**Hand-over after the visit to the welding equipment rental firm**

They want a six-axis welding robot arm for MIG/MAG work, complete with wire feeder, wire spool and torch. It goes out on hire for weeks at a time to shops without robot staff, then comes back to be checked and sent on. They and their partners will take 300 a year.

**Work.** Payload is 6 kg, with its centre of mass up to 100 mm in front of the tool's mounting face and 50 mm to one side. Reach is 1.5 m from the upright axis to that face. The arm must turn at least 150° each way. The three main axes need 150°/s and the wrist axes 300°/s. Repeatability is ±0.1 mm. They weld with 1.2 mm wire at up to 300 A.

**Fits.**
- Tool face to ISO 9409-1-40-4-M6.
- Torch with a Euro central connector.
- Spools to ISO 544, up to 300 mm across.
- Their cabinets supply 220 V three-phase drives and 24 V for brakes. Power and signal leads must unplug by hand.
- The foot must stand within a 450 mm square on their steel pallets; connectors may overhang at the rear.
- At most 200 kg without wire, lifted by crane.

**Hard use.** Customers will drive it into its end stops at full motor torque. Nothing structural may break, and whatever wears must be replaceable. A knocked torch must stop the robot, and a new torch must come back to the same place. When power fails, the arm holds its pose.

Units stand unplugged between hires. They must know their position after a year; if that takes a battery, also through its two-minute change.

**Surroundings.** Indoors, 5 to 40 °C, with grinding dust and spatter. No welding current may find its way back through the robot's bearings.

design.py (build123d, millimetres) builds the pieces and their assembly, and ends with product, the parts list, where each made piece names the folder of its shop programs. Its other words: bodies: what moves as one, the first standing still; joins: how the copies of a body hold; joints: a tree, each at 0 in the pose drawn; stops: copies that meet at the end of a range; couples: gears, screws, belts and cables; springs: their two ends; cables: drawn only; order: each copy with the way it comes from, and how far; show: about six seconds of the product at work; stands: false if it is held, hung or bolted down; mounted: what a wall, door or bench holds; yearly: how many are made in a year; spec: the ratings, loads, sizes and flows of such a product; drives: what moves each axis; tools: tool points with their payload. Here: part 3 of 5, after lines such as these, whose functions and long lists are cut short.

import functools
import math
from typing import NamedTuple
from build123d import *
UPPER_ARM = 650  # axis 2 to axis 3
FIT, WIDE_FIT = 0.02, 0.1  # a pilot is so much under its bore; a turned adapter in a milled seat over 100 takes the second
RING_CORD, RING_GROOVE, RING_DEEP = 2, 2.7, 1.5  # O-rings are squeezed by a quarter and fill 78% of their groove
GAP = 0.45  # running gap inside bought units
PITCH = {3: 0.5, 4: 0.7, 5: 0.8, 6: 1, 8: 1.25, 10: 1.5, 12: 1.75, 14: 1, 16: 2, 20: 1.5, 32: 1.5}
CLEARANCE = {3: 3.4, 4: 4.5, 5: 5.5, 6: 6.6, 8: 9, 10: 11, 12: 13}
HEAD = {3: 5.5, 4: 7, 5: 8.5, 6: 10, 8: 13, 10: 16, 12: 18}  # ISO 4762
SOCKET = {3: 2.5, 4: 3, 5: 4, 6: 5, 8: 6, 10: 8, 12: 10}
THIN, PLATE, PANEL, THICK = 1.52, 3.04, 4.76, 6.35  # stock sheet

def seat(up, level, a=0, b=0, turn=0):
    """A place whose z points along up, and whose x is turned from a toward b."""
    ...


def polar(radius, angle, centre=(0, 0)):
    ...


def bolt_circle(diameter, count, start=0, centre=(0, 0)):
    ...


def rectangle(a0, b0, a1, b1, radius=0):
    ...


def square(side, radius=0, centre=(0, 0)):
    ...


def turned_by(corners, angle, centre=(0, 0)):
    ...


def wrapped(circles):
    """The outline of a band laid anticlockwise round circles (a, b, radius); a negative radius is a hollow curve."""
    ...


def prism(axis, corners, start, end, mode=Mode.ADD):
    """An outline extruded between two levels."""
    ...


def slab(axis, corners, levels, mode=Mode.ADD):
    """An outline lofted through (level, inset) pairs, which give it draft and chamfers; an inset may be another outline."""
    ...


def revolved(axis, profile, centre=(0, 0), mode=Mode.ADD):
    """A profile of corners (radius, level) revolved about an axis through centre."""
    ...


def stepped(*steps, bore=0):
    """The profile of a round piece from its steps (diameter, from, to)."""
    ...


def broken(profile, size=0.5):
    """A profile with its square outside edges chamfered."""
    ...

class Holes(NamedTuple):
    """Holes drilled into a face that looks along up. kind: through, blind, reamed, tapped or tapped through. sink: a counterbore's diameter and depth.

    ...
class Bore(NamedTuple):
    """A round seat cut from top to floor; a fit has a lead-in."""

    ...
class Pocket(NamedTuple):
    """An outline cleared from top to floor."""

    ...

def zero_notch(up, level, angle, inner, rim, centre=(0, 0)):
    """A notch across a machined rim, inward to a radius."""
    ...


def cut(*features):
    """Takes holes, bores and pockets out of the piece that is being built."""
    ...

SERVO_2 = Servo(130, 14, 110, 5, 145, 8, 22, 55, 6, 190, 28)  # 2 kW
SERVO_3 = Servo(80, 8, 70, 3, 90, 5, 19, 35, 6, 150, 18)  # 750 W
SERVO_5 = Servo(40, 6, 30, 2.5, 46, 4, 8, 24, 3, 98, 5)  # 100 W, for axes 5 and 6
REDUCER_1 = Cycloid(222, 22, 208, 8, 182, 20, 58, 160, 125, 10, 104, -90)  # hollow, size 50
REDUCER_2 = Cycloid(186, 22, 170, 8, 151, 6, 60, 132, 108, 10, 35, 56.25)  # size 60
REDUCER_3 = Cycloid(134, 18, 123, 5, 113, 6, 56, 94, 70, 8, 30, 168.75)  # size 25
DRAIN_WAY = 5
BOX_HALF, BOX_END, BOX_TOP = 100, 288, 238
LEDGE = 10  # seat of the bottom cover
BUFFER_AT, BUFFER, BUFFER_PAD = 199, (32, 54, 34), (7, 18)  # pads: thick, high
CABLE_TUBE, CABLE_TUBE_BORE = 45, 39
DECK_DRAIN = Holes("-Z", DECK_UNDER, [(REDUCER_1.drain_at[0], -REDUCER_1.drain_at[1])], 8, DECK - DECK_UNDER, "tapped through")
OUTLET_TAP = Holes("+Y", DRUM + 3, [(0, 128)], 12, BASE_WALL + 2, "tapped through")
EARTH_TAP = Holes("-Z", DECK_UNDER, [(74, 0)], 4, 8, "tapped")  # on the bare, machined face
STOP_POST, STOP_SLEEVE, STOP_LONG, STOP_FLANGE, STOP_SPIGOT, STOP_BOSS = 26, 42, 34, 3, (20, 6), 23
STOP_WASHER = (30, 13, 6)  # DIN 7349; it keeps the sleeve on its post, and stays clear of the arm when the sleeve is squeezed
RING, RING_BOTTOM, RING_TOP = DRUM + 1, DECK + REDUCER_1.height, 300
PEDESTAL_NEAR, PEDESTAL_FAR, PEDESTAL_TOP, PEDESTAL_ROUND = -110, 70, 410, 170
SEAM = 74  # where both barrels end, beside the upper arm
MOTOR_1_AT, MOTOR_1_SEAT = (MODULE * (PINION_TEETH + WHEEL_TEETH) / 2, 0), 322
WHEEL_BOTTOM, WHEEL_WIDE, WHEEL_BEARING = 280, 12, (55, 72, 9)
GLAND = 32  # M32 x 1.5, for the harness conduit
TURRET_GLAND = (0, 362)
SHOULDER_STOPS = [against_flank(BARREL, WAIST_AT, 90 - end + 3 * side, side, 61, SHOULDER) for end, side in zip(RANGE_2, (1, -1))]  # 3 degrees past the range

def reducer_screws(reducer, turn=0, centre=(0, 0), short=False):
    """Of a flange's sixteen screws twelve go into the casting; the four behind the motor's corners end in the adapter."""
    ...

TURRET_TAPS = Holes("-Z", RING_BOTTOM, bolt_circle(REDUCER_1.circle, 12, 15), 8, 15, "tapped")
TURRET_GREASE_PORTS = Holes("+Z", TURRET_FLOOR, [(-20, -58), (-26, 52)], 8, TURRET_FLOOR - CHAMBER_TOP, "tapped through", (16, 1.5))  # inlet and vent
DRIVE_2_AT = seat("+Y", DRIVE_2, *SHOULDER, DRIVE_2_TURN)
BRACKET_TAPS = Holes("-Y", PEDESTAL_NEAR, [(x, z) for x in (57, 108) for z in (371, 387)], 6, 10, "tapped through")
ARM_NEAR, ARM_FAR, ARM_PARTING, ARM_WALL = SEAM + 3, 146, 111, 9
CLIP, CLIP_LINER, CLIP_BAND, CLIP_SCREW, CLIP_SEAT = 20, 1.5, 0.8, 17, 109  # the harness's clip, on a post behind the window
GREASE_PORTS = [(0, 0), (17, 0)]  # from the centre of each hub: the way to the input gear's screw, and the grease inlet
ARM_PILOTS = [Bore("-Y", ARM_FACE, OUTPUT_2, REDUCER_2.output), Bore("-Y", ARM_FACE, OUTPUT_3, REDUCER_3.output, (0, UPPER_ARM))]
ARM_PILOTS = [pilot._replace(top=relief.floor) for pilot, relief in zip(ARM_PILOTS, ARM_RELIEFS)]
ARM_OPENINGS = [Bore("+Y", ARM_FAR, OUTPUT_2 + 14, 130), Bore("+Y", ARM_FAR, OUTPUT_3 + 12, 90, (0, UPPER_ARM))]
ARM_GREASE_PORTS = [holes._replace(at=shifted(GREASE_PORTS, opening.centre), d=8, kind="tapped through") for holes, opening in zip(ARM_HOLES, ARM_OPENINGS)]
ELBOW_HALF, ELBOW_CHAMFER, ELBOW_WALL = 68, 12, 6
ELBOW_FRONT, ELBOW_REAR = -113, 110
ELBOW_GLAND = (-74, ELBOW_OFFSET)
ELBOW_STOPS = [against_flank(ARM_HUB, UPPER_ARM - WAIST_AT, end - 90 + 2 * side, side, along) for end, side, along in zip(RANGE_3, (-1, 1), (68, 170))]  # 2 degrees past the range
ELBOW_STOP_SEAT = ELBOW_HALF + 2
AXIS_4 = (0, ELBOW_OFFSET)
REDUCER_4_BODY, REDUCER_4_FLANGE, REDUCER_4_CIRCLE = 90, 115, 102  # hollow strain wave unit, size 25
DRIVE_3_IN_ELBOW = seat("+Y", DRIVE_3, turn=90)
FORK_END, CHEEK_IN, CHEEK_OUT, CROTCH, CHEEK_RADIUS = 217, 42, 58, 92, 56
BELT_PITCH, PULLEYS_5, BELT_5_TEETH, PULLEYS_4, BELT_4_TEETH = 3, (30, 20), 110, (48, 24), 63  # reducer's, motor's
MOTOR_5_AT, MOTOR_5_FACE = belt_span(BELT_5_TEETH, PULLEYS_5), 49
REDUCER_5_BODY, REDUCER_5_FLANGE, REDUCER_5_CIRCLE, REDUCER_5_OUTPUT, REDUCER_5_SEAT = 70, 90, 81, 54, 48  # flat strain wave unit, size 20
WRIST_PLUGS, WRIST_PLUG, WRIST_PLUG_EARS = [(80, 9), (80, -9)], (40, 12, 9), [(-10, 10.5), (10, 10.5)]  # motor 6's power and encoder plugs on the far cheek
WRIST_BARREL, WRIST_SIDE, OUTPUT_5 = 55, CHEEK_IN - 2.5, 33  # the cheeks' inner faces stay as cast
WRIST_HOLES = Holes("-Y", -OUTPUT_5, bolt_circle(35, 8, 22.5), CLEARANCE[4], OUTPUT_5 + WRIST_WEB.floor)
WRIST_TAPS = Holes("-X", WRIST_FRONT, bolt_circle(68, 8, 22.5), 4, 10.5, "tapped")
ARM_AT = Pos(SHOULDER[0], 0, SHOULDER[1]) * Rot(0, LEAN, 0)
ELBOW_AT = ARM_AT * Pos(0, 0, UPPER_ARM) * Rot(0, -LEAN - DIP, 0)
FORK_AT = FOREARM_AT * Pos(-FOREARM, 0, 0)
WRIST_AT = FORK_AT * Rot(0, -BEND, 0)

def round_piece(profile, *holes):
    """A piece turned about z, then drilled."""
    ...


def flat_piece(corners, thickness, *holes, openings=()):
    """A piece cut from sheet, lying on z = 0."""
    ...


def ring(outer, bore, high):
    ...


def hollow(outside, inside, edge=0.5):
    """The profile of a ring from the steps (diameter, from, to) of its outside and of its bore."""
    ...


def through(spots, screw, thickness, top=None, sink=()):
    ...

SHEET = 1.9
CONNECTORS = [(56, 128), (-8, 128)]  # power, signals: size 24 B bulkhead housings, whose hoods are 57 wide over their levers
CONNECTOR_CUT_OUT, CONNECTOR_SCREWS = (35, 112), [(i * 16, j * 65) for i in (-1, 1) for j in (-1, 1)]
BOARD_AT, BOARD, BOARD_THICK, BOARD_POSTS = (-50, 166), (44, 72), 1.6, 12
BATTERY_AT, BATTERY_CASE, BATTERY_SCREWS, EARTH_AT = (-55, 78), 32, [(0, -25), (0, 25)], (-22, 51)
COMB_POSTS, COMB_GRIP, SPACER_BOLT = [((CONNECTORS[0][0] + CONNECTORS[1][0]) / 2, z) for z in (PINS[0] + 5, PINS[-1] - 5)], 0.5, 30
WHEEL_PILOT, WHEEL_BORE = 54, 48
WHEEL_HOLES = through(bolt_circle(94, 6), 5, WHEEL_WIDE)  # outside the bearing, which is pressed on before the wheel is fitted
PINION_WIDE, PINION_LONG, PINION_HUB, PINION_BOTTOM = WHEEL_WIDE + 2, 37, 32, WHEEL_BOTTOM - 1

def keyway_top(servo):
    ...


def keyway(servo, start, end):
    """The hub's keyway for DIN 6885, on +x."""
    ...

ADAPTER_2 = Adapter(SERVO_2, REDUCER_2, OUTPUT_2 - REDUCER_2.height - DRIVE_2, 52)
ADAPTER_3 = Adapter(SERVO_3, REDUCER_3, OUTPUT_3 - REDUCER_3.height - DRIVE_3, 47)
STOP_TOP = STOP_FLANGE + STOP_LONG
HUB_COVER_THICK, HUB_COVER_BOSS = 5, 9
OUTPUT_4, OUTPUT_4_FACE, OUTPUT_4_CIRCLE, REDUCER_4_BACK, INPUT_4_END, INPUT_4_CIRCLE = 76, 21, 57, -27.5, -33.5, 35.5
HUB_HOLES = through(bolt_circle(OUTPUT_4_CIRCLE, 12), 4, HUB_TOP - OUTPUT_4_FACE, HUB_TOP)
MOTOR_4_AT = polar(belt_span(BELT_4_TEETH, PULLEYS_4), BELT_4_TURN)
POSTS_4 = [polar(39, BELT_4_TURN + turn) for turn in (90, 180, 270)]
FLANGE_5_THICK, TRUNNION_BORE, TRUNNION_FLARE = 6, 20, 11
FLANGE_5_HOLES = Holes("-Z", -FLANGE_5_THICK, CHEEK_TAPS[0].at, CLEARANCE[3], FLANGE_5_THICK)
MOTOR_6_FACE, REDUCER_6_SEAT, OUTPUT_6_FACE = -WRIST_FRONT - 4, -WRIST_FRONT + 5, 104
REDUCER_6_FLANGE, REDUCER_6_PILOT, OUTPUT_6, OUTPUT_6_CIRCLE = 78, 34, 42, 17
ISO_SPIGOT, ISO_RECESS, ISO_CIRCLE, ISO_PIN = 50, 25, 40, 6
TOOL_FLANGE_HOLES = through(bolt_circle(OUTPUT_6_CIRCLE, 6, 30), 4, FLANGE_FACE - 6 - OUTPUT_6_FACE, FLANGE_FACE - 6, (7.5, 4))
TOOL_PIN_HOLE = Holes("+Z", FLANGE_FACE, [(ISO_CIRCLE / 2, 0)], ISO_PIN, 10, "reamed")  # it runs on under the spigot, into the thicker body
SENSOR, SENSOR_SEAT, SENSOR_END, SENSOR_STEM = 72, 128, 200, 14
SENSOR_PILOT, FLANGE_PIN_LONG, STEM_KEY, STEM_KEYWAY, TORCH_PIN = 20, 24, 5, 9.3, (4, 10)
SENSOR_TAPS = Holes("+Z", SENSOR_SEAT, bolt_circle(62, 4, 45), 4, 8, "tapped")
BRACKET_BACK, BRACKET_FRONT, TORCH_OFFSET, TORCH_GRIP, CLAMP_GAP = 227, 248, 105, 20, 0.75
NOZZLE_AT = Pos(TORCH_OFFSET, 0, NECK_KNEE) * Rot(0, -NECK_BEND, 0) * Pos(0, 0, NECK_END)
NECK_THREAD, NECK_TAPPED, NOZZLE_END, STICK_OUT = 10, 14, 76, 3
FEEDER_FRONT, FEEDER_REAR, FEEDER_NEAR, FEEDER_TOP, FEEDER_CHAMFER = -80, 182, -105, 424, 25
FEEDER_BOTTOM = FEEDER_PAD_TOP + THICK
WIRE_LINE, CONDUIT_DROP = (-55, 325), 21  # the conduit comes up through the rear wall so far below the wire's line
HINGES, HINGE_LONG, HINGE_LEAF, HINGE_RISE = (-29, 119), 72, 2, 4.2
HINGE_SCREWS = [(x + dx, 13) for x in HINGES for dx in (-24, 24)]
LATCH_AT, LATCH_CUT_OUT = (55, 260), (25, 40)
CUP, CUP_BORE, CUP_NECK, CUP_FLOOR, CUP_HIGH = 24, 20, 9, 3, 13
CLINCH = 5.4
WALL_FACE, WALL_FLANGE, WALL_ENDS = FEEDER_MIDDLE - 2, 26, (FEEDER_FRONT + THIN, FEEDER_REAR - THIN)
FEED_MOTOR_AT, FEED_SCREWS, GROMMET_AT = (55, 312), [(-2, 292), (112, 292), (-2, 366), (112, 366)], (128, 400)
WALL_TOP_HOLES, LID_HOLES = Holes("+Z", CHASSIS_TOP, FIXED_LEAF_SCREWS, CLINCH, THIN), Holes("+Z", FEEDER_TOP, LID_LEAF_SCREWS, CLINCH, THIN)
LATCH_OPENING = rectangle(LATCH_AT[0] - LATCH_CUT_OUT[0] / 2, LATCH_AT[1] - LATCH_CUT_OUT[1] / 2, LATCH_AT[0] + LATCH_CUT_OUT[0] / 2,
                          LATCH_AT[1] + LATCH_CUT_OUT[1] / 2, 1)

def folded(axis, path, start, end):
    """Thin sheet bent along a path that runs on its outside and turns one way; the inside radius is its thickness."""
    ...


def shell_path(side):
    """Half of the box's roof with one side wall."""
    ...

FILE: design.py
def make_feeder_lid():
    with BuildPart() as lid:
        folded("X", shell_path(-1), FEEDER_FRONT, FEEDER_REAR)
        prism("Y", LATCH_OPENING, FEEDER_NEAR, FEEDER_NEAR + THIN, Mode.SUBTRACT)
        cut(LID_HOLES)
    return lid.part


# ---------------------------------------------------------------- spool holder: origin on the spool's axis at the bracket's face, z toward the viewer
SPOOL_AT, SPOOL, SPOOL_WIDE, SPOOL_SEAT, SPOOL_HUB = (181, 537), 270, 100, 11, 50
# The hub takes ISO 544 spools up to S 300: bore 50.5 to 53, 97 to 103 wide, with a drive hole of 10 at a radius of 44.5.
SPOOL_BORE, DRIVE_PIN_AT, DRIVE_PIN = 52, polar(44.5, 70), (9, 5.3, 10)
GUARD, GUARD_THICK, GUARD_WIDE, GUARD_FROM, GUARD_TO = 165, 3, 108, 66, 321
POST_TURN = 32
POST_AT, POST, POST_HOLE_AT = polar(160, POST_TURN), 15.875, 44  # the post is 5/8 inch rod
BRACKET_FOOT = [(x - SPOOL_AT[0], z - SPOOL_AT[1]) for x, z in BRACKET_TAPS.at]
GUARD_SCREWS = [polar(145, 167), polar(120, 238), polar(118, POST_TURN)]
SPOOL_BRACKET = [(-137, -179, 8), (-60, -179, 8), (-45, -100, 40), (38, -26, 30), (155, 80, 10), (137, 105, 10), (10, 40, 80), (-156, 47, 10), (-137, -90, 60)]
BRACKET_HOLES = [through(BRACKET_FOOT, 6, THICK), through([(0, 0)], 12, THICK), through([POST_AT], 6, THICK)]
BRACKET_SINK = 13.5  # ISO 10642 M6
SPOOL_BRACKET_TAPS = Holes("+Z", THICK, GUARD_SCREWS, 4, THICK, "tapped through")
GUARD_BACK_HOLES = [Holes("+Z", GUARD_THICK, GUARD_SCREWS, 5.5, GUARD_THICK), Holes("+Z", GUARD_THICK, [(0, 0)], 54, GUARD_THICK)]
GUARD_BACK = wrapped([(0, 0, GUARD - 0.1), (*polar(GUARD - 2, POST_TURN - 4.2), 2), (*POST_AT, -9), (*polar(GUARD - 2, POST_TURN + 4.2), 2)])
AXLE, AXLE_COLLAR, AXLE_JOURNAL_END, AXLE_END, BRAKE_DISC = 16, 3, 68, 104, 2
HUB_START, HUB_FLOOR, HUB_END = AXLE_COLLAR + BRAKE_DISC, 72, SPOOL_SEAT + SPOOL_WIDE - 4
NUT_STUD = 17
SPOOL_AXLE = broken(stepped((12, -THICK - 16, -3), (9.5, -3, 0), (50, 0, AXLE_COLLAR), (AXLE - 0.2, AXLE_COLLAR, AXLE_JOURNAL_END),
                            (7.8, AXLE_JOURNAL_END, AXLE_JOURNAL_END + 3), (10, AXLE_JOURNAL_END + 3, AXLE_END)))
SPOOL_HUB_PROFILE = hollow([(104, HUB_START, SPOOL_SEAT), (SPOOL_HUB, SPOOL_SEAT, HUB_END)],
                           [(AXLE, HUB_START, HUB_FLOOR), (GLAND - PITCH[GLAND], HUB_FLOOR, HUB_END - 18), (GLAND, HUB_END - 17, HUB_END)])
DRIVE_PIN_TAP = Holes("+Z", SPOOL_SEAT, [DRIVE_PIN_AT], 5, SPOOL_SEAT - HUB_START, "tapped through")
SPOOL_NUT = broken([(0, 3), (12, 3), (12, -NUT_STUD), *stepped((GLAND, -NUT_STUD, -3), (GLAND - 2.4, -3, 0), (66, 0, 7))[1:]])
# The wire is live back to its spool, so post and hub are of acetal. A set screw holds the conduit's end in the post
CONDUIT, CONDUIT_TURN, POST_CAP = 7, 52, 10
POST_TOP = POST_HOLE_AT + CONDUIT / 2 + POST_CAP
CONDUIT_POST = broken(stepped((POST, 0, POST_TOP)))
CONDUIT_POST_HOLES = [Holes("+X", POST / 2, [(0, POST_HOLE_AT)], CONDUIT + 0.2, POST), Holes("-Z", 0, [(0, 0)], 6, 16, "tapped"),
                      Holes("+Z", POST_TOP, [(0, 0)], 4, POST_CAP + 1, "tapped through")]
SPRING_OUTER, SPRING_WIRE, SPRING_FITTED, SPRING_FREE = 19, 2, 14, 21  # it presses with 75 N


def make_spool_bracket():
    with BuildPart() as bracket:
        add(flat_piece(SPOOL_BRACKET, THICK, *BRACKET_HOLES, SPOOL_BRACKET_TAPS))
        with Locations(*[(*at, THICK) for at in BRACKET_FOOT]):
            CounterSinkHole(CLEARANCE[6] / 2, BRACKET_SINK / 2, THICK, 90)
    return bracket.part


def make_guard_back():
    return flat_piece(GUARD_BACK, GUARD_THICK, *GUARD_BACK_HOLES)


def make_guard_band():
    with BuildPart() as band:
        with BuildSketch(Plane.XZ.rotated((0, 0, GUARD_FROM))):
            with Locations((GUARD, 0)):
                Rectangle(GUARD_THICK, GUARD_WIDE, align=(Align.MIN, Align.MIN))
        revolve(axis=Axis.Z, revolution_arc=GUARD_TO - GUARD_FROM)
    return band.part


def make_spool_axle():
    return round_piece(SPOOL_AXLE)


def make_spool_hub():
    return round_piece(SPOOL_HUB_PROFILE, DRIVE_PIN_TAP)


def make_spool_nut():
    return round_piece(SPOOL_NUT)


def make_conduit_post():
    return round_piece(CONDUIT_POST, *CONDUIT_POST_HOLES)


def make_brake_spring():
    return ring(SPRING_OUTER, SPRING_OUTER - 2 * SPRING_WIRE, SPRING_FITTED)


# ---------------------------------------------------------------- bought units
END_PLAY = 0.3
STATOR_END, BRAKE_END, POWER_PLUG, ENCODER_PLUG = 0.6, 0.74, 0.64, 0.77  # shares of a motor's length


WRIST_SOCKETS = {POWER_PLUG: 0.465, ENCODER_PLUG: 0.925}  # on the smallest motor


def plug_block(servo, share):
    """A motor's plug on its +x side: its outline, and the levels of its two ends."""
    wide = max(servo.plug, 11)
    y = (wide / 2 + 1) * (servo is not SERVO_5) * (1 if share == ENCODER_PLUG else -1)
    share = WRIST_SOCKETS[share] if servo is SERVO_5 else share
    return rectangle(servo.side / 2, y - wide / 2, servo.side / 2 + servo.plug, y + wide / 2), wide / 2 - share * servo.length, -wide / 2 - share * servo.length


def flange_holes(servo):
    """The small motors are ordered with tapped flanges."""
    spots = bolt_circle(servo.circle, 4, 45)
    return Holes("+Z", 0, spots, 4, servo.flange, "tapped through") if servo.screw == 4 else Holes("-Z", -servo.flange, spots, CLEARANCE[servo.screw], servo.flange)


def shaft_tap(servo):
    return Holes("+Z", servo.shaft_long, [(0, 0)], *((6, 14) if servo.shaft > 12 else (3, 9)), "tapped")


def rotor_steps(servo, gap=0, play=0):
    front, back = -servo.flange - 8 + play, -round(0.5 * servo.length) - play
    return (servo.shaft + 2 * gap, -round(0.9 * servo.length) - play, back), (round(0.45 * servo.side) + 2 * gap, back, front), (servo.shaft + 2 * gap, front,
        servo.shaft_long)


def motor_case(servo, start, end):
    """A length of a motor's case, with a groove in each corner for the screws."""
    groove = HEAD[servo.screw] + 1.5
    prism("Z", square(servo.side, servo.side / 4), start, end)
    for turn in (45, 135, 225, 315):
        prism("Z", turned_by(rectangle((servo.circle - groove) / 2, -groove / 2, servo.side, groove / 2, groove / 2), turn), start, end, Mode.SUBTRACT)
    revolved("Z", stepped(*rotor_steps(servo, GAP, END_PLAY)), mode=Mode.SUBTRACT)


@functools.cache
def make_stator(servo):
    with BuildPart() as stator:
        prism("Z", square(servo.side), -servo.flange, 0)
        revolved("Z", stepped((servo.circle + servo.screw + 3 + 7 * (servo.screw > 4), -servo.flange, 0)), mode=Mode.INTERSECT)
        revolved("Z", stepped((servo.pilot - FIT, 0, servo.pilot_high)))
        motor_case(servo, -STATOR_END * servo.length, -servo.flange)
        prism("Z", *plug_block(servo, POWER_PLUG))
        cut(flange_holes(servo))
    return stator.part


@functools.cache
def make_brake(servo):
    with BuildPart() as brake:
        motor_case(servo, -BRAKE_END * servo.length, -STATOR_END * servo.length)
    return brake.part


@functools.cache
def make_encoder(servo):
    with BuildPart() as encoder:
        motor_case(servo, -servo.length, -BRAKE_END * servo.length)
        prism("Z", *plug_block(servo, ENCODER_PLUG))
    return encoder.part


@functools.cache
def make_rotor(servo):
    with BuildPart() as rotor:
        revolved("Z", broken(stepped(*rotor_steps(servo))))
        prism("Z", rectangle(servo.shaft / 2 - 1, -servo.key / 2, keyway_top(servo) - 0.4, servo.key / 2), servo.shaft_long / 2 - 2, servo.shaft_long - 2)  # DIN 6885 key
        cut(shaft_tap(servo))
    return rotor.part


def carrier_steps(output, start, end, gap=0, play=0):
    near, far = start + 3 - play, start + 7 + play
    return (output + 2 * gap, start - play, near), (output + 6 + 2 * gap, near, far), (output + 2 * gap, far, end)


def reducer_case(outside, room, *holes):
    with BuildPart() as case:
        revolved("Z", broken(stepped(*outside), 0.4))
        revolved("Z", stepped(*room), mode=Mode.SUBTRACT)
        cut(*holes)
    return case.part


def keyed(profile, servo, start, end):
    with BuildPart() as hub:
        revolved("Z", profile)
        keyway(servo, start, end)
    return hub.part


RING_AT, TUBE_RING_AT, FACE_RING = -2.6, 50, 54  # O-rings: on a cycloidal reducer's pilot, round the cable tube, and the bore of those on the output faces
DRAIN_RING = 8
TUBE_RING = CABLE_TUBE + 2 * (RING_DEEP - RING_CORD)
CARRIER_START, GEAR_END, SLEEVE_END = 6, 15, 40


def case_holes(reducer):
    spots = TURRET_TAPS.at if reducer is REDUCER_1 else bolt_circle(reducer.circle, 16)
    return through(spots, reducer.screw, reducer.flange_thick)


def output_taps(reducer):
    return Holes("+Z", reducer.height, bolt_circle(reducer.output_circle, 12, 15), reducer.output_screw, 2 * reducer.output_screw, "tapped")


def make_cycloid_case(reducer):
    r, groove = reducer, (RING_AT - RING_GROOVE / 2, RING_AT + RING_GROOVE / 2)
    with BuildPart() as case:
        add(reducer_case([(r.body - FIT, -r.pilot_high, 0), (r.flange, 0, r.flange_thick), (r.body, r.flange_thick, r.height - 8)],
                         [(r.input + 2 * GAP, -r.pilot_high, CARRIER_START - END_PLAY), *carrier_steps(r.output, CARRIER_START, r.height, GAP, END_PLAY)], case_holes(r)))
        revolved("Z", stepped((r.body, *groove), bore=r.body - 2 * RING_DEEP), mode=Mode.SUBTRACT)
        if r is not REDUCER_1:
            cut(Holes("-Z", -r.pilot_high, [r.drain_at], DRAIN_WAY, r.pilot_high + CARRIER_START))
    return case.part


def make_cycloid_output(reducer, input_end, bore):
    inside = [(reducer.input + 2 * GAP, CARRIER_START, input_end + END_PLAY), (bore, input_end + END_PLAY, reducer.height)]
    return round_piece(hollow(carrier_steps(reducer.output - FIT, CARRIER_START, reducer.height), inside), output_taps(reducer))


SLEEVE_TOP = RING_BOTTOM - WHEEL_BOTTOM
SLEEVE_TAPS = Holes("-Z", SLEEVE_TOP, WHEEL_HOLES.at, 5, 10, "tapped")


def make_hollow_output():
    with BuildPart() as output:
        add(make_cycloid_output(REDUCER_1, SLEEVE_END, CABLE_TUBE + 2 * GAP))
        revolved("Z", stepped((CABLE_TUBE + 2 * RING_DEEP, TUBE_RING_AT - RING_GROOVE / 2, TUBE_RING_AT + RING_GROOVE / 2)), mode=Mode.SUBTRACT)
        face, middle = REDUCER_1.height, DRAIN_RING + RING_CORD
        revolved("Z", stepped((middle + RING_GROOVE, face - RING_DEEP, face), bore=middle - RING_GROOVE), REDUCER_1.drain_at, Mode.SUBTRACT)
        cut(Holes("+Z", face, [REDUCER_1.drain_at], DRAIN_WAY, face - CARRIER_START))
    return output.part


def make_input_sleeve():
    return round_piece(hollow([(WHEEL_PILOT - FIT, SLEEVE_TOP - 4.5, SLEEVE_TOP), (REDUCER_1.input, SLEEVE_TOP, SLEEVE_END)],
                              [(WHEEL_BORE, SLEEVE_TOP - 4.5, SLEEVE_END)]), SLEEVE_TAPS)


def make_input_gear(adapter):
    """In the motor's frame."""
    servo, start = adapter.servo, adapter.servo.pilot_high + 2
    end = servo.shaft_long
    return keyed(hollow([(adapter.reducer.input, start, end + 4), (22, end + 4, end + GEAR_END)], [(servo.shaft, start, end), (CLEARANCE[6], end, end + GEAR_END)]),
                 servo, start, end)


def make_gear_output(adapter):
    face, input_end, middle = adapter.reducer.height, adapter.servo.shaft_long + 4 - adapter.thick, FACE_RING + RING_CORD
    with BuildPart() as output:
        add(make_cycloid_output(adapter.reducer, input_end, 22 + 2 * GAP))
        revolved("Z", stepped((middle + RING_GROOVE, face - RING_DEEP, face), bore=middle - RING_GROOVE), mode=Mode.SUBTRACT)
        cut(Holes("+Z", face, GREASE_PORTS[1:], 8, face - input_end))
    return output.part


def make_o_ring(bore):
    with BuildPart() as o_ring:
        Torus((bore + RING_CORD) / 2, RING_CORD / 2)
    return o_ring.part


PILOT_RINGS = [reducer.body - 2 * RING_DEEP for reducer in (REDUCER_1, REDUCER_2, REDUCER_3)]
BONDED_SEALS = {6: (11, 6.7, 1), 8: (14, 8.7, 1)}  # steel ring and rubber lip as one


FLANGE_4_THICK, INPUT_4, INPUT_4_BORE = 9, 42, 29
REDUCER_4_HOLES = through(bolt_circle(REDUCER_4_CIRCLE, 12), 4, FLANGE_4_THICK)
POST_TAPS = Holes("-Z", REDUCER_4_BACK, [(y, -z) for y, z in POSTS_4], 4, 10, "tapped")
OUTPUT_4_TAPS = Holes("+Z", OUTPUT_4_FACE, HUB_HOLES.at, 4, 10, "tapped")
INPUT_4_TAPS = Holes("-Z", INPUT_4_END, bolt_circle(INPUT_4_CIRCLE, 6), 3, 9, "tapped")
REDUCER_5_FACE, INPUT_5, INPUT_5_END = REDUCER_5_SEAT - OUTPUT_5, 22, -11.5
OUTPUT_5_TAPS = Holes("+Z", REDUCER_5_FACE, WRIST_HOLES.at, 4, 10, "tapped")
INPUT_5_TAPS = Holes("-Z", INPUT_5_END, bolt_circle(15, 4), 3, 9, "tapped")
FLANGE_6_TOP, REDUCER_6_END, GENERATOR, GENERATOR_END = REDUCER_6_SEAT + 6, 98, 20, MOTOR_6_FACE + SERVO_5.shaft_long + 3
REDUCER_6_HOLES = through(WRIST_TAPS.at, 4, FLANGE_6_TOP - REDUCER_6_SEAT, FLANGE_6_TOP)
REDUCER_6_TAPS = Holes("+Z", REDUCER_6_END, bolt_circle(49, 12, 15), 3, 7, "tapped")
OUTPUT_6_TAPS = Holes("+Z", OUTPUT_6_FACE, TOOL_FLANGE_HOLES.at, 4, 6.5, "tapped through")


def make_reducer_4_case():
    outside = [(REDUCER_4_BODY - FIT, REDUCER_4_BACK, 0), (REDUCER_4_FLANGE, 0, FLANGE_4_THICK), (REDUCER_4_BODY, FLANGE_4_THICK, OUTPUT_4_FACE - 4)]
    room = [(INPUT_4 + 2 * GAP, REDUCER_4_BACK, -16 - END_PLAY), (INPUT_4 + 20, -16 - END_PLAY, -END_PLAY), *carrier_steps(OUTPUT_4, 0, OUTPUT_4_FACE, GAP, END_PLAY)]
    return reducer_case(outside, room, REDUCER_4_HOLES, POST_TAPS)


def make_reducer_4_output():
    return round_piece(hollow(carrier_steps(OUTPUT_4 - FIT, 0, OUTPUT_4_FACE), [(INPUT_4 + 2 * GAP, 0, 15 + END_PLAY), (INPUT_4_BORE, 15 + END_PLAY, OUTPUT_4_FACE)]),
                       OUTPUT_4_TAPS)


def make_reducer_4_input():
    return round_piece(hollow([(INPUT_4 - FIT, INPUT_4_END, -16), (INPUT_4 + 19, -16, -6), (INPUT_4, -6, 15)], [(INPUT_4_BORE, INPUT_4_END, 15)]), INPUT_4_TAPS)


def make_reducer_5_case():
    room = [(INPUT_5 + 2 * GAP, -FLANGE_5_THICK, -3 - END_PLAY), *carrier_steps(REDUCER_5_OUTPUT, -3, REDUCER_5_FACE, GAP, END_PLAY)]
    return reducer_case([(REDUCER_5_FLANGE, -FLANGE_5_THICK, 0), (REDUCER_5_BODY - FIT, 0, REDUCER_5_SEAT - CHEEK_IN)], room, FLANGE_5_HOLES)


def make_reducer_5_output():
    inside = [(INPUT_5 + 6 + 2 * GAP, -3, 1 + END_PLAY), (INPUT_5 + 2 * GAP, 1 + END_PLAY, 8 + END_PLAY), (6, 8 + END_PLAY, REDUCER_5_FACE)]
    return round_piece(hollow(carrier_steps(REDUCER_5_OUTPUT - FIT, -3, REDUCER_5_FACE), inside), OUTPUT_5_TAPS)


def make_reducer_5_input():
    return round_piece(broken(stepped((INPUT_5 - FIT, INPUT_5_END, -3), (INPUT_5 + 6, -3, 1), (INPUT_5, 1, 8))), INPUT_5_TAPS)


def make_reducer_6_case():
    outside = [(REDUCER_6_PILOT - FIT, REDUCER_6_SEAT - 3, REDUCER_6_SEAT), (REDUCER_6_FLANGE, REDUCER_6_SEAT, FLANGE_6_TOP), (56, FLANGE_6_TOP, REDUCER_6_END)]
    room = [(GENERATOR + 2 * GAP, REDUCER_6_SEAT - 3, 80 - END_PLAY), *carrier_steps(OUTPUT_6, 80, OUTPUT_6_FACE, GAP, END_PLAY)]
    return reducer_case(outside, room, REDUCER_6_HOLES, REDUCER_6_TAPS, zero_notch("+Z", REDUCER_6_END, 180, 23.5, 28))


def make_reducer_6_output():
    floor = GENERATOR_END + END_PLAY
    return round_piece(hollow(carrier_steps(OUTPUT_6 - FIT, 80, OUTPUT_6_FACE), [(GENERATOR + 2 * GAP, 80, floor), (6.5, floor, OUTPUT_6_FACE)], 0.3), OUTPUT_6_TAPS)


def make_wave_generator():
    start, end = REDUCER_6_SEAT - 3, MOTOR_6_FACE + SERVO_5.shaft_long
    return keyed(hollow([(GENERATOR, start, GENERATOR_END)], [(SERVO_5.shaft, start, end), (CLEARANCE[3], end, GENERATOR_END)], 0.3), SERVO_5, start, end)


# HTD 3M pulleys stand on z = 0; a motor's pulley has its hub below, and a reducer's a collar that is centred on the input shaft.
PULLEY_FLANGE, PULLEY_WIDE, PULLEY_HUB, BELT_WIDE, BELT_THICK, BELT_TOOTH = 1.2, 12.7, 7, 9, 1.2, 1.15
PULLEY_COLLAR = 3
PULLEY_4_HOLES = through(INPUT_4_TAPS.at, 3, PULLEY_WIDE)
PULLEY_5_HOLES = through(INPUT_5_TAPS.at, 3, PULLEY_WIDE - 4)


def pulley_radius(teeth):
    return teeth * BELT_PITCH / (2 * math.pi) - 0.38


def hub_tap(servo):
    return Holes("+Y", servo.shaft / 2 + 3.5, [(0, -PULLEY_HUB / 2)], 3, 4, "tapped through")

def make_pulley(teeth, *features, servo=None, shaft=0, open_end=False):
    r, top = pulley_radius(teeth), PULLEY_WIDE - PULLEY_FLANGE
    with BuildPart() as pulley:
        revolved("Z", stepped((2 * r + 4, 0, PULLEY_FLANGE), (2 * r, PULLEY_FLANGE, top), (2 * r + (-3 if open_end else 4), top, PULLEY_WIDE)))
        with Locations((0, 0, PULLEY_WIDE / 2)), PolarLocations(r - 0.35, teeth):
            Cylinder(0.93, top - PULLEY_FLANGE, mode=Mode.SUBTRACT)
        if shaft:
            revolved("Z", stepped((2 * r + 4, -PULLEY_COLLAR, 0), bore=shaft))
        if servo:
            revolved("Z", stepped((2 * hub_tap(servo).level, -PULLEY_HUB, 0)))
            keyway(servo, -PULLEY_HUB, PULLEY_WIDE)
            cut(Bore("+Z", PULLEY_WIDE, -PULLEY_HUB, servo.shaft, fit=False), hub_tap(servo))
        cut(*features)
    return pulley.part


def make_belt(pulleys, span):
    """Round the big pulley at the origin and the small one on +x."""
    big, small = (pulley_radius(teeth) for teeth in pulleys)
    low, high, slant = (PULLEY_WIDE - BELT_WIDE) / 2, (PULLEY_WIDE + BELT_WIDE) / 2, math.degrees(math.asin((big - small) / span))
    with BuildPart() as belt:
        prism("Z", wrapped([(0, 0, big + BELT_THICK), (span, 0, small + BELT_THICK)]), low, high)
        prism("Z", wrapped([(0, 0, big), (span, 0, small)]), low, high, Mode.SUBTRACT)
        runs = range(9, int(span * math.cos(math.radians(slant))) - 6, BELT_PITCH)
        with Locations(*[(*polar(run, -side * slant, polar(big - BELT_TOOTH + 0.85, side * (90 - slant))), PULLEY_WIDE / 2) for side in (1, -1) for run in runs]):
            Cylinder(0.85, BELT_WIDE)
    return belt.part


def make_bearing_ring(sizes, outer, balls=0):
    bore, outside, wide = sizes
    gap, play = (0.4, 0.1) if outer else (0, 0)
    land, near, far = round(bore + 0.3 * (outside - bore)) + gap, wide / 3 - play, 2 * wide / 3 + play
    race = [(land, 0, near), (land + balls, near, far), (land, far, wide)] if balls else [(land, 0, wide)]
    return round_piece(hollow([(outside, 0, wide)], race, 0.3) if outer else hollow(race, [(bore, 0, wide)], 0.3))


def make_shaft_seal(shaft, outer, wide):
    """Its lip is open toward +z."""
    r, rim = shaft / 2, outer / 2
    return round_piece([(r + 1, 0), (rim - 0.5, 0), (rim, 0.5), (rim, wide), (rim - 1.5, wide), (rim - 1.5, 2), (r + 2.8, 2), (r + 2.8, wide - 1), (r + 1, wide - 1),
                        (r, wide - 2)])


def hexagon(flats):
    return bolt_circle(flats / math.cos(math.radians(30)), 6)


def fitting(steps, bore=0, flats=None):
    """A round fitting; flats are a hexagon's (width, from, to)."""
    with BuildPart() as piece:
        revolved("Z", broken(stepped(*steps), 0.4))
        if flats:
            prism("Z", hexagon(flats[0]), *flats[1:])
        if bore:
            revolved("Z", stepped((bore, -200, 200)), mode=Mode.SUBTRACT)
    return piece.part


STANDOFF_STUD, CLIP_LEGS = 6, 2 * CLIP_BAND + 0.2
CLIP_AXIS = CLIP / 2 + CLIP_LINER + CLIP_BAND

# Corrugated conduit with a bore of 23, which the eight cables fill to 45%. On turret and elbow a rubber insert in its fitting grips the bundle.
SLEEVE, SLEEVE_SEAT = 28.5, 8
GLAND_THREAD, GLAND_BORE, GLAND_NECK, GLAND_TOP, SWIVEL_HIGH = 9, 25, 33, 24, 22


def conduit_fitting(neck, top, seat_level):
    with BuildPart() as body:
        add(fitting([(GLAND, -GLAND_THREAD, 0), (neck, 0, top)], GLAND_BORE, (36, 0, 7)))
        cut(Bore("+Z", top, seat_level, SLEEVE + 0.3, fit=False))
    return body.part


def make_gland_body():
    return conduit_fitting(GLAND_NECK, GLAND_TOP, 1)


def make_gland_seal():
    return round_piece(stepped((SLEEVE + 0.3, 1, SLEEVE_SEAT), bore=CLIP))


def make_gland_dome_nut():
    return round_piece(hollow([(37, 8, GLAND_TOP + 5)], [(GLAND_NECK, 8, GLAND_TOP), (SLEEVE + 0.3, GLAND_TOP, GLAND_TOP + 5)], 0.9))


def make_swivel_gland():
    return conduit_fitting(35, SWIVEL_HIGH, SLEEVE_SEAT)


HOSE, HOSE_FITTING, OUTLET_TAIL = 8, 18, 24


def make_hose_fitting():
    return fitting([(8, -7, 0), (12, 0, HOSE_FITTING)], DRAIN_WAY, (13, 0, 5))


def make_grease_outlet():
    """With its cap on"""
    with BuildPart() as outlet:
        add(fitting([(HOSE, -OUTLET_TAIL, -10), (12, -10, 0), (14, 0, 14)], flats=(17, 0, 6)))
        cut(Bore("-Z", -OUTLET_TAIL, 11, DRAIN_WAY, fit=False))
    return outlet.part


def make_wrist_plug():
    """Plug and socket as one, each with its cable clamp"""
    long, wide, high = WRIST_PLUG
    with BuildPart() as plug:
        prism("X", rectangle(-wide / 2, 0, wide / 2, high, 1.5), -long / 2, long / 2)
        prism("Z", rectangle(-15, 0, 15, 14.5, 3), 0, 2)
        cut(through(WRIST_PLUG_EARS, 3, 2))
    return plug.part


def make_clip_band():
    with BuildPart() as band:
        revolved("Y", stepped((2 * CLIP_AXIS, -6, 6)), (0, CLIP_AXIS))
        prism("Z", [(0, -6), (CLIP_SCREW + 6, -6, 4.8), (CLIP_SCREW + 6, 6, 4.8), (0, 6)], 0, CLIP_LEGS)
        revolved("Y", stepped((CLIP + 2 * CLIP_LINER, -6, 6)), (0, CLIP_AXIS), Mode.SUBTRACT)
        cut(Holes("+Z", CLIP_LEGS, [(CLIP_SCREW, 0)], 5.3, CLIP_LEGS))
    return band.part


def make_clip_liner():
    with BuildPart() as liner:
        revolved("Y", stepped((CLIP + 2 * CLIP_LINER, -7.2, 7.2), bore=CLIP), (0, CLIP_AXIS))
    return liner.part


def make_standoff():
    with BuildPart() as standoff:
        add(fitting([(4, -STANDOFF_STUD, 0), (6, 0, SPACER_BOLT)], flats=(7, 0, SPACER_BOLT)))
        cut(STANDOFF_TAP)
    return standoff.part


STANDOFF_TAP = Holes("+Z", SPACER_BOLT, [(0, 0)], 4, 11, "tapped")
CONNECTOR_FLANGE, CONNECTOR_BACK = 4, 22
BATTERY_FLANGE, BATTERY_NECK, BATTERY_BACK, CELL = 3.5, 13, 44, (26.2, 50)  # cell: IEC size C
CELL_TOP = BATTERY_NECK - 1
CAPACITOR = (21.5, 8)  # it feeds the encoders while the cell is changed


def make_buffer_sleeve():
    return round_piece(hollow([(STOP_SLEEVE, STOP_FLANGE, STOP_TOP)], [(STOP_POST, STOP_FLANGE, STOP_TOP)], 1))


def make_connector():
    wide, long = CONNECTOR_CUT_OUT
    with BuildPart() as connector:
        prism("Z", rectangle(-21.5, -70, 21.5, 70, 4), 0, CONNECTOR_FLANGE)
        prism("Z", rectangle(-21.5, -60, 21.5, 60, 4), 0, 28)
        prism("Z", rectangle(-18, -56.5, 18, 56.5, 2), 12, 28, Mode.SUBTRACT)
        prism("Z", rectangle(0.5 - wide / 2, 0.5 - long / 2, wide / 2 - 0.5, long / 2 - 0.5, 2), -CONNECTOR_BACK, 20)  # the contact insert
        for side in (-1, 1):  # pins for the hood's locking levers
            revolved("X", stepped((6, -24.5, 24.5)), (side * 36, 18))
        cut(through(CONNECTOR_SCREWS, 4, CONNECTOR_FLANGE))
    return connector.part


def make_battery_case():
    """z points out of the plate. The cell stands on a sprung contact; the cap's contact returns through the case."""
    with BuildPart() as case:
        prism("Z", wrapped([(*BATTERY_SCREWS[0], 6), (0, 0, 20), (*BATTERY_SCREWS[1], 6), (0, 0, 20)]), 0, BATTERY_FLANGE)
        revolved("Z", broken(stepped((BATTERY_CASE, -BATTERY_BACK, BATTERY_NECK))))
        cut(Bore("+Z", BATTERY_NECK, 2 - BATTERY_BACK, CELL[0] + 0.8, fit=False), through(BATTERY_SCREWS, 4, BATTERY_FLANGE))
        revolved("Z", stepped((12, 1 - BATTERY_BACK, CELL_TOP - CELL[1])))
    return case.part


def make_battery_cap():
    with BuildPart() as cap:
        revolved("Z", broken(stepped((BATTERY_CASE + 6, BATTERY_FLANGE, BATTERY_NECK + 4)), 1))
        cut(Bore("-Z", BATTERY_FLANGE, BATTERY_NECK + 0.5, BATTERY_CASE, fit=False), Pocket("+Z", BATTERY_NECK + 4, BATTERY_NECK + 2, rectangle(-11, -1.2, 11, 1.2)))
        revolved("Z", stepped((10, CELL_TOP, BATTERY_NECK + 1)))
    return cap.part


def make_backup_capacitor():
    return round_piece(broken(stepped((CAPACITOR[0], 0, CAPACITOR[1]))))


def make_cell():
    return round_piece(broken(stepped((CELL[0], CELL_TOP - CELL[1], CELL_TOP - 1.5), (7, CELL_TOP - 1.5, CELL_TOP))))


def make_earth_terminal():
    with BuildPart() as terminal:
        prism("Z", wrapped([(0, 0, 4.5), (12, 0, 2.5)]), 0, 1)
        revolved("X", stepped((5, 8, 16)), (0, 2.5))
        cut(through([(0, 0)], 4, 1))
    return terminal.part


# Torch fittings
SENSOR_FLANGE, SWITCH_BOX = 4, (34, 139, 184)
SENSOR_HOLES = through(SENSOR_TAPS.at, 4, SENSOR_FLANGE, SENSOR_SEAT + SENSOR_FLANGE)
STEM_END = BRACKET_FRONT - 0.5
SENSOR_STEM_TAP = Holes("+Z", STEM_END, [(0, 0)], 6, 13, "tapped")
HOLDER_STUD, HOLDER_HEAD, HOLDER_THREAD, HOLDER_END = 11, 22, 31, 48
HOLDER_TAP = Holes("+Z", HOLDER_END, [(0, 0)], 6, 8, "tapped through")


def make_collision_sensor():
    with BuildPart() as sensor:
        top = SENSOR_HOLES.level
        revolved("Z", broken(stepped((SENSOR_PILOT - FIT, SENSOR_SEAT - 3, SENSOR_SEAT), (SENSOR, SENSOR_SEAT, top), (52, top, top + 4), (46, top + 4, 190), (40, 190, SENSOR_END),
                                     (20, SENSOR_END, BRACKET_BACK), (SENSOR_STEM - FIT, BRACKET_BACK, STEM_END)), 0.8))
        prism("Z", rectangle(SENSOR_STEM / 2 - 2, (FIT - STEM_KEY) / 2, STEM_KEYWAY - 0.3, (STEM_KEY - FIT) / 2), BRACKET_BACK + 2, STEM_END - 2)
        prism("Z", rectangle(15, -11, SWITCH_BOX[0], 11, 3), *SWITCH_BOX[1:])
        revolved("Z", stepped((9, SWITCH_BOX[2], SWITCH_BOX[2] + 8)), (SWITCH_BOX[0] - 6, 0))
        cut(SENSOR_HOLES, SENSOR_STEM_TAP, Holes("-Z", SENSOR_SEAT, TOOL_PIN_HOLE.at, ISO_PIN + 0.05, 5))
    return sensor.part


def spanner_flats(start, end):
    for side in (-1, 1):
        prism("Z", rectangle(-12, side * 8.5, 12, side * 12), start, end, Mode.SUBTRACT)


def make_tip_holder():
    with BuildPart() as holder:
        add(fitting([(NECK_THREAD, -HOLDER_STUD, 0), (19, 0, HOLDER_HEAD), (14, HOLDER_HEAD, HOLDER_THREAD), (9, HOLDER_THREAD, HOLDER_END)], 4))
        spanner_flats(6, 16)
        revolved("Y", stepped((2.5, -6, 6)), (0, HOLDER_THREAD + 4), Mode.SUBTRACT)  # gas ports
        cut(HOLDER_TAP)
    return holder.part


def make_contact_tip():
    end = NOZZLE_END + STICK_OUT
    return round_piece([(0.7, HOLDER_END - 7), (3, HOLDER_END - 7), (3, HOLDER_END), (4, HOLDER_END), (4, end - 10), (2.2, end), (0.7, end)])


def make_gas_nozzle():
    with BuildPart() as nozzle:
        revolved("Z", [(7, HOLDER_HEAD), (9, HOLDER_HEAD), (9.5, HOLDER_HEAD + 1), (9.5, 52), (7, NOZZLE_END), (5.6, NOZZLE_END), (7.4, 52), (7.4, HOLDER_THREAD),
                       (7, HOLDER_THREAD)])
        spanner_flats(36, 46)
    return nozzle.part


# Feeder fittings: z points out of the panel, whose outer face is z = 0.
SOCKET_FLANGE, PLUG_START, SOCKET_BOSS, SOCKET_BACK, PLUG_END = 4, 7, 17, 22, 62
DRIVE_FRONT, DRIVE_REAR, ROLL, FEED_MOTOR_END = -10, 120, 30, 58
SOCKET_HOLES = through(bolt_circle(48, 3), 4, SOCKET_FLANGE)
FEED_TAPS = Holes("+Y", WALL_FACE, FEED_SCREWS, 5, 10, "tapped")
PANEL_THREAD, PANEL_NUT, FITTING_BACK, VALVE_BACK = 20, 3, 22, 32
LATCH_TRAVEL, PAWL_FACE, PAWL_BACK = 5, -7, -11.3


def make_torch_socket():
    with BuildPart() as socket:
        add(fitting([(14, FEEDER_FRONT - DRIVE_FRONT + 1, -SOCKET_BACK), (33, -SOCKET_BACK, 0), (58, 0, SOCKET_FLANGE), (GLAND, SOCKET_FLANGE, SOCKET_BOSS)], 5))
        cut(SOCKET_HOLES)
    return socket.part


def make_torch_plug():
    with BuildPart() as plug:
        prism("Z", square(38, 6), PLUG_START, 30)
        prism("Z", rectangle(-29, -4, 29, 4, 2), 12, 26)  # wings
        revolved("Z", broken(stepped((27, 29, PLUG_END)), 1))
        cut(Bore("-Z", PLUG_START, SOCKET_BOSS, GLAND, fit=False), Bore("+Z", PLUG_END, SOCKET_BOSS, 5, fit=False))
    return plug.part


def make_wire_drive():
    """In the elbow's frame."""
    y, z = WIRE_LINE
    with BuildPart() as drive:
        prism("Y", rectangle(DRIVE_FRONT, z - 41, DRIVE_REAR, z + 49, 6), y + 8, WALL_FACE)
        revolved("Y", stepped((64, WALL_FACE, FEED_MOTOR_END)), FEED_MOTOR_AT)
        for x in (30, 80):
            for side in (-1, 1):
                revolved("Y", stepped((10, y - 11, y - 6), (ROLL, y - 6, y + 8)), (x, z + side * (ROLL / 2 + 0.6)))
        for start, end in ((DRIVE_FRONT, 12), (48, 62), (98, DRIVE_REAR)):  # wire guides
            prism("X", rectangle(y - 8, z - 8, y + 8, z + 8), start, end)
        revolved("X", stepped((2, DRIVE_FRONT, DRIVE_REAR)), WIRE_LINE, Mode.SUBTRACT)
        cut(FEED_TAPS)
    return drive.part


def make_panel_socket():
    return fitting([(16, -FITTING_BACK, -10), (PANEL_THREAD, -10, 0), (26, 0, 10)])


def make_gas_valve():
    with BuildPart() as valve:
        prism("Z", square(24, 2), -VALVE_BACK, -THIN)
        prism("Z", rectangle(-12, 12, 12, 32, 3), 4 - VALVE_BACK, -6)  # coil
        add(fitting([(PANEL_THREAD, -4, 10)]))
        cut(Bore("+Z", 10, -VALVE_BACK, 3, fit=False))
    return valve.part


def make_insulating_cup():
    return round_piece(hollow([(CUP_NECK, -THIN - 4, 0), (CUP, 0, CUP_HIGH)], [(6.4, -THIN - 4, CUP_FLOOR), (CUP_BORE, CUP_FLOOR, CUP_HIGH)], 0.3))


def make_cup_cap():
    return round_piece(broken(stepped((CUP_BORE + 0.05, CUP_HIGH - 2, CUP_HIGH), (CUP, CUP_HIGH, CUP_HIGH + 2)), 0.3))


def make_hole_plug():
    return round_piece([(0, 1.5), (12, 1.5), (13.2, 0), (10.9, 0), (10.9, -THIN), (11.5, -THIN), (10.4, -9), (9.4, -9), (9.4, 0), (0, 0)])


RUBBER_GROMMET_HOLE = 20  # hole in the panel
RUBBER_GROMMET_T = 1.5  # panel thickness
RUBBER_GROMMET_BORE = 15  # bore, for the cable
RUBBER_GROMMET_OD = 25  # flange diameter
RUBBER_GROMMET_F = 2  # flange thickness, each side
RUBBER_GROMMET_H = 5.5  # height over all
RUBBER_GROMMET_SKIN = 0  # skin that closes the bore at the outer face, 0 if open


def make_rubber_grommet_grommet():
    with BuildPart() as grommet:
        with Locations((0, 0, RUBBER_GROMMET_F / 2), (0, 0, -RUBBER_GROMMET_T - RUBBER_GROMMET_F / 2)):
            Cylinder(RUBBER_GROMMET_OD / 2, RUBBER_GROMMET_F)
        fillet(grommet.edges(), 0.4 * RUBBER_GROMMET_F)
        with Locations((0, 0, -RUBBER_GROMMET_T / 2)):
            Cylinder(RUBBER_GROMMET_HOLE / 2, RUBBER_GROMMET_T)  # the groove that the panel sits in
        with Locations((0, 0, RUBBER_GROMMET_F - RUBBER_GROMMET_SKIN)):
            Cylinder(RUBBER_GROMMET_BORE / 2, RUBBER_GROMMET_H - RUBBER_GROMMET_SKIN, align=(Align.CENTER, Align.CENTER, Align.MAX), mode=Mode.SUBTRACT)
        rims = grommet.edges().filter_by(GeomType.CIRCLE).filter_by(lambda e: abs(e.radius - RUBBER_GROMMET_BORE / 2) < 0.01).sort_by(Axis.Z)
        fillet(rims[:1] if RUBBER_GROMMET_SKIN else rims, 0.2 * RUBBER_GROMMET_F)
    return grommet.part


def make_hinge_leaf(side):
    """About the x axis; the leaf on +y carries the pin."""
    with BuildPart() as leaf:
        prism("Z", rectangle(-HINGE_LONG / 2, side * HINGE_RISE, HINGE_LONG / 2, side * 20, 1.5), -HINGE_RISE, HINGE_LEAF - HINGE_RISE)
        for start, end in ((-19, -10.2), (10.2, 19)) if side > 0 else ((-10, 10),):
            revolved("X", stepped((8, start, end)))
            prism("X", rectangle(0, -HINGE_RISE + 0.3, side * 7, -0.5), start, end)
        revolved("X", stepped((4 if side > 0 else 4.1, -12, 12)), mode=Mode.ADD if side > 0 else Mode.SUBTRACT)
        cut(through([(x - HINGES[0], side * y) for x, y in HINGE_SCREWS[:2]], 4, HINGE_LEAF, HINGE_LEAF - HINGE_RISE))
    return leaf.part


def make_latch_body():
    x, y = LATCH_CUT_OUT[0] / 2, LATCH_CUT_OUT[1] / 2
    with BuildPart() as body:
        prism("Z", rectangle(-x - 3, -y - 3, x + 3, y + 3, 2), -13, -THIN)
        prism("Z", rectangle(0.1 - x, 0.1 - y, x - 0.1, y - 0.1, 1), -THIN, 0)
        slab("Z", rectangle(-x - 0.5, -y - 0.5, x + 0.5, y + 0.5, 2), [(0, 0), (2, 1)])
        cut(Pocket("+Z", 0.5, -11.5, rectangle(-10, -17, 10, 17)), Pocket("+Z", 2, 0, rectangle(-8.5, -15.5, 8.5, 15.5, 1)),
            Pocket("+Z", PAWL_FACE + 0.2, PAWL_BACK - 0.2, rectangle(-6.2, -y - 4, 6.2, 0)))
    return body.part


def make_latch_slider():
    tip = FEEDER_BOTTOM - 2 - LATCH_AT[1]
    with BuildPart() as slider:
        prism("Z", rectangle(-9.8, -17, 9.8, 17 - LATCH_TRAVEL), PAWL_BACK, 0.3)
        prism("X", [(0, PAWL_FACE), (tip, PAWL_FACE), (tip + PAWL_FACE - PAWL_BACK, PAWL_BACK), (0, PAWL_BACK)], -6, 6)  # pawl, with a ramp of 45 degrees
        cut(Pocket("+Z", 0.3, -9, rectangle(-8, -3, 8, 10, 5)))
    return slider.part


SPOOL_FLANGE, SPOOL_BARREL, COIL = 4, 140, 200


def make_spool():
    with BuildPart() as spool:
        top = SPOOL_WIDE - SPOOL_FLANGE
        revolved("Z", broken(stepped((SPOOL, 0, SPOOL_FLANGE), (SPOOL_BARREL + 8, SPOOL_FLANGE, top), (SPOOL, top, SPOOL_WIDE), bore=SPOOL_BARREL), 1))
        for level in (0, SPOOL_WIDE):
            revolved("Z", stepped((174, level - 1.2, level + 1.2), bore=168), mode=Mode.SUBTRACT)
            with Locations((0, 0, level)), PolarLocations(109, 24):
                Box(46, 1.6, 2.4, mode=Mode.SUBTRACT)
        revolved("Z", stepped((SPOOL_BORE + 8, 0, SPOOL_WIDE)))
        revolved("Z", stepped((16, 0, SPOOL_WIDE)), DRIVE_PIN_AT)
        with Locations((0, 0, SPOOL_WIDE / 2)), PolarLocations(49, 6, 10):  # spokes
            Box(46, 3, SPOOL_WIDE - 6)
        cut(Bore("+Z", SPOOL_WIDE, 0, SPOOL_BORE, fit=False), Bore("+Z", SPOOL_WIDE, 0, 10.5, DRIVE_PIN_AT, False))
    return spool.part


def make_wire_coil():
    return ring(COIL, SPOOL_BARREL + 8, SPOOL_WIDE - 2 * SPOOL_FLANGE)


# ---------------------------------------------------------------- screws and nuts
CAP, BUTTON, SUNK, SET = "ISO4762", "ISO7380", "ISO10642", "ISO4026"
DOME = {4: (7.6, 2.2, 2.5), 5: (9.5, 2.75, 3), 6: (10.5, 3.3, 4)}  # ISO 7380: head, height, socket


@functools.cache
def make_screw(standard, d, length):
    r, tip = d / 2, [(0, -length), (0.38 * d, -length), (d / 2, 0.12 * d - length)]
    if standard == CAP:
        head, top, key, deep = [(r, 0), (HEAD[d] / 2, 0), (HEAD[d] / 2, 0.9 * d), (HEAD[d] / 2 - 0.1 * d, d)], d, SOCKET[d], 0.55 * d
    elif standard == BUTTON:
        wide, top, key = DOME[d]
        head, deep = [(r, 0), (wide / 2, 0), (wide / 2, 0.15 * top), (0.45 * wide, 0.45 * top), (0.2 * wide, top)], 0.6 * top
    elif standard == SUNK:
        head, top, key, deep = [(r, -0.62 * d), (1.12 * d, 0)], 0, 4, 0.4 * d
    else:
        head, top, key, deep = [(r, 0)], 0, 0.5 * d, 0.4 * length
    with BuildPart() as screw:
        revolved("Z", [*tip, *head, (0, top)])
        prism("Z", hexagon(key), top - deep, top, Mode.SUBTRACT)
    return screw.part


def make_nut(d, flats, high, collar=0):
    with BuildPart() as nut:
        prism("Z", hexagon(flats), 0, high)
        if collar:
            revolved("Z", stepped((flats - 1, high, high + collar)))
        cut(Bore("+Z", high + collar, 0, d, fit=False))
    return nut.part


def make_clinch_nut():
    return round_piece(stepped((CLINCH, -0.9, 0), (7.9, 0, 2), bore=4))


def make_dowel(d, length):
    return round_piece(broken(stepped((d, 0, length)), 0.1 * d))


# ---------------------------------------------------------------- where the pieces stand
def spot(frame, *at):
    return tuple((frame * Pos(*at)).position)


def way(frame, *direction):
    return tuple((frame * Pos(*direction)).position - frame.position)


def on(frame, places):
    return [frame * place for place in places]


def from_below(holes):
    return holes._replace(up="-Z", level=holes.level - holes.depth).heads()


def reducer_heads(reducer, short):
    return through(reducer_screws(reducer, short=short), reducer.screw, reducer.flange_thick).heads()


WORLD = Location()
PLATE_AT = seat("+X", BOX_END)
PLATE_BACK = Rot(0, 180, 0)
BOARD_PLACE = PLATE_AT * Pos(*BOARD_AT, PANEL - BOARD_POSTS) * PLATE_BACK
BATTERY_PLACE = PLATE_AT * Pos(*BATTERY_AT, PANEL)
EARTH_PLACES = [PLATE_AT * Pos(*EARTH_AT) * PLATE_BACK * Rot(0, 0, 180), *EARTH_TAP.heads()]
CONNECTOR_PLACES = [PLATE_AT * Pos(*at, PANEL) for at in CONNECTORS]
COMB_AT = PLATE_AT * Pos(0, 0, -SPACER_BOLT - THICK)
BOTTOM_AT = Pos(0, 0, LEDGE - SHEET)
PADS_AT = [Pos(BUFFER_AT, 0) * Rot(0, 0, turn) * Pos(-BUFFER_AT, 0) for turn in (0, 180)]
DRAIN_PLACE, OUTLET_PLACE = *DECK_DRAIN.heads(), *OUTLET_TAP.heads()
REDUCER_1_AT = seat("-Z", RING_BOTTOM)
WHEEL_AT, PINION_AT = Pos(0, 0, WHEEL_BOTTOM), Pos(*MOTOR_1_AT, PINION_BOTTOM)
ROTOR_1_AT = seat("-Z", MOTOR_1_SEAT, *MOTOR_1_AT)
DRIVE_3_AT = ELBOW_AT * DRIVE_3_IN_ELBOW
REDUCER_2_AT, REDUCER_3_AT = DRIVE_2_AT * Pos(0, 0, ADAPTER_2.thick), DRIVE_3_AT * Pos(0, 0, ADAPTER_3.thick)
OUTPUTS_AT = [ARM_AT * seat("+Y", pilot.floor, *pilot.centre) for pilot in ARM_PILOTS]
GEAR_SEALS_AT = [*on(DRIVE_2_AT, shaft_tap(SERVO_2).heads(GEAR_END)), *on(DRIVE_3_AT, shaft_tap(SERVO_3).heads(GEAR_END))]
TURRET_PORTS_AT, ARM_PORTS_AT = TURRET_GREASE_PORTS.heads(), [at for ports in ARM_GREASE_PORTS for at in on(ARM_AT, ports.heads())]
ON_SEAL = Pos(0, 0, BONDED_SEALS[8][2])
CLIP_PLACE = ARM_AT * seat("+Y", CLIP_SEAT, 0, UPPER_ARM / 2)
STOPS_AT = [*[seat("+Y", SEAM, *at) for at in SHOULDER_STOPS], *[ELBOW_AT * seat("+Y", ELBOW_STOP_SEAT, *at) for at in ELBOW_STOPS]]
STOP_SCREWS_AT = [at * Pos(0, 0, STOP_TOP + STOP_WASHER[2]) for at in STOPS_AT]
HUB_COVERS_AT = [ARM_AT * seat("+Y", ARM_FAR, *opening.centre) for opening in ARM_OPENINGS]
GLANDS_AT = [seat("+Y", PEDESTAL_FAR, *TURRET_GLAND), ELBOW_AT * seat("+Y", ELBOW_HALF, *ELBOW_GLAND)]
SWIVELS_AT = [at * Pos(0, 0, HUB_COVER_BOSS) for at in HUB_COVERS_AT]
WINDOW_COVER_AT = ARM_AT * seat("-Y", ARM_FAR + SHEET)
AXIS_4_AT = ELBOW_AT * seat("-X", ELBOW_FRONT, *AXIS_4)
PULLEY_4_AT = ELBOW_AT * seat("+X", ELBOW_FRONT - INPUT_4_END, *AXIS_4)
PLATE_4_AT = ELBOW_AT * seat("+X", ELBOW_FRONT - REDUCER_4_BACK + SPACER_BOLT, *AXIS_4)
ROTOR_4_AT = PLATE_4_AT * Pos(*MOTOR_4_AT, PLATE) * Rot(180, 0, 0)
WRIST_COMB_AT = PLATE_4_AT * Pos(0, 0, PLATE + SPACER_BOLT)
MOTOR_PULLEY_4_AT = PULLEY_4_AT * Pos(*MOTOR_4_AT, PULLEY_WIDE) * Rot(180, 0, 0)
REDUCER_5_AT, TRUNNION_AT = FORK_AT * seat("+Y", -REDUCER_5_SEAT), FORK_AT * seat("-Y", REDUCER_5_SEAT)
PULLEY_5_AT = FORK_AT * seat("-Y", INPUT_5_END - REDUCER_5_SEAT)
ROTOR_5_AT, MOTOR_PULLEY_5_AT = FORK_AT * seat("-Y", -MOTOR_5_FACE, MOTOR_5_AT), PULLEY_5_AT * Pos(MOTOR_5_AT, 0)
FORK_COVERS_AT = [FORK_AT, FORK_AT * Rot(180, 0, 0)]
WRIST_PLUGS_AT = [FORK_AT * seat("+Y", CHEEK_OUT, x, z, 180 * (z > 0)) for x, z in WRIST_PLUGS]
AXIS_6_AT = WRIST_AT * seat("-X", 0, turn=90)
ROTOR_6_AT = AXIS_6_AT * Pos(0, 0, MOTOR_6_FACE)
TIP_AT = AXIS_6_AT * NOZZLE_AT
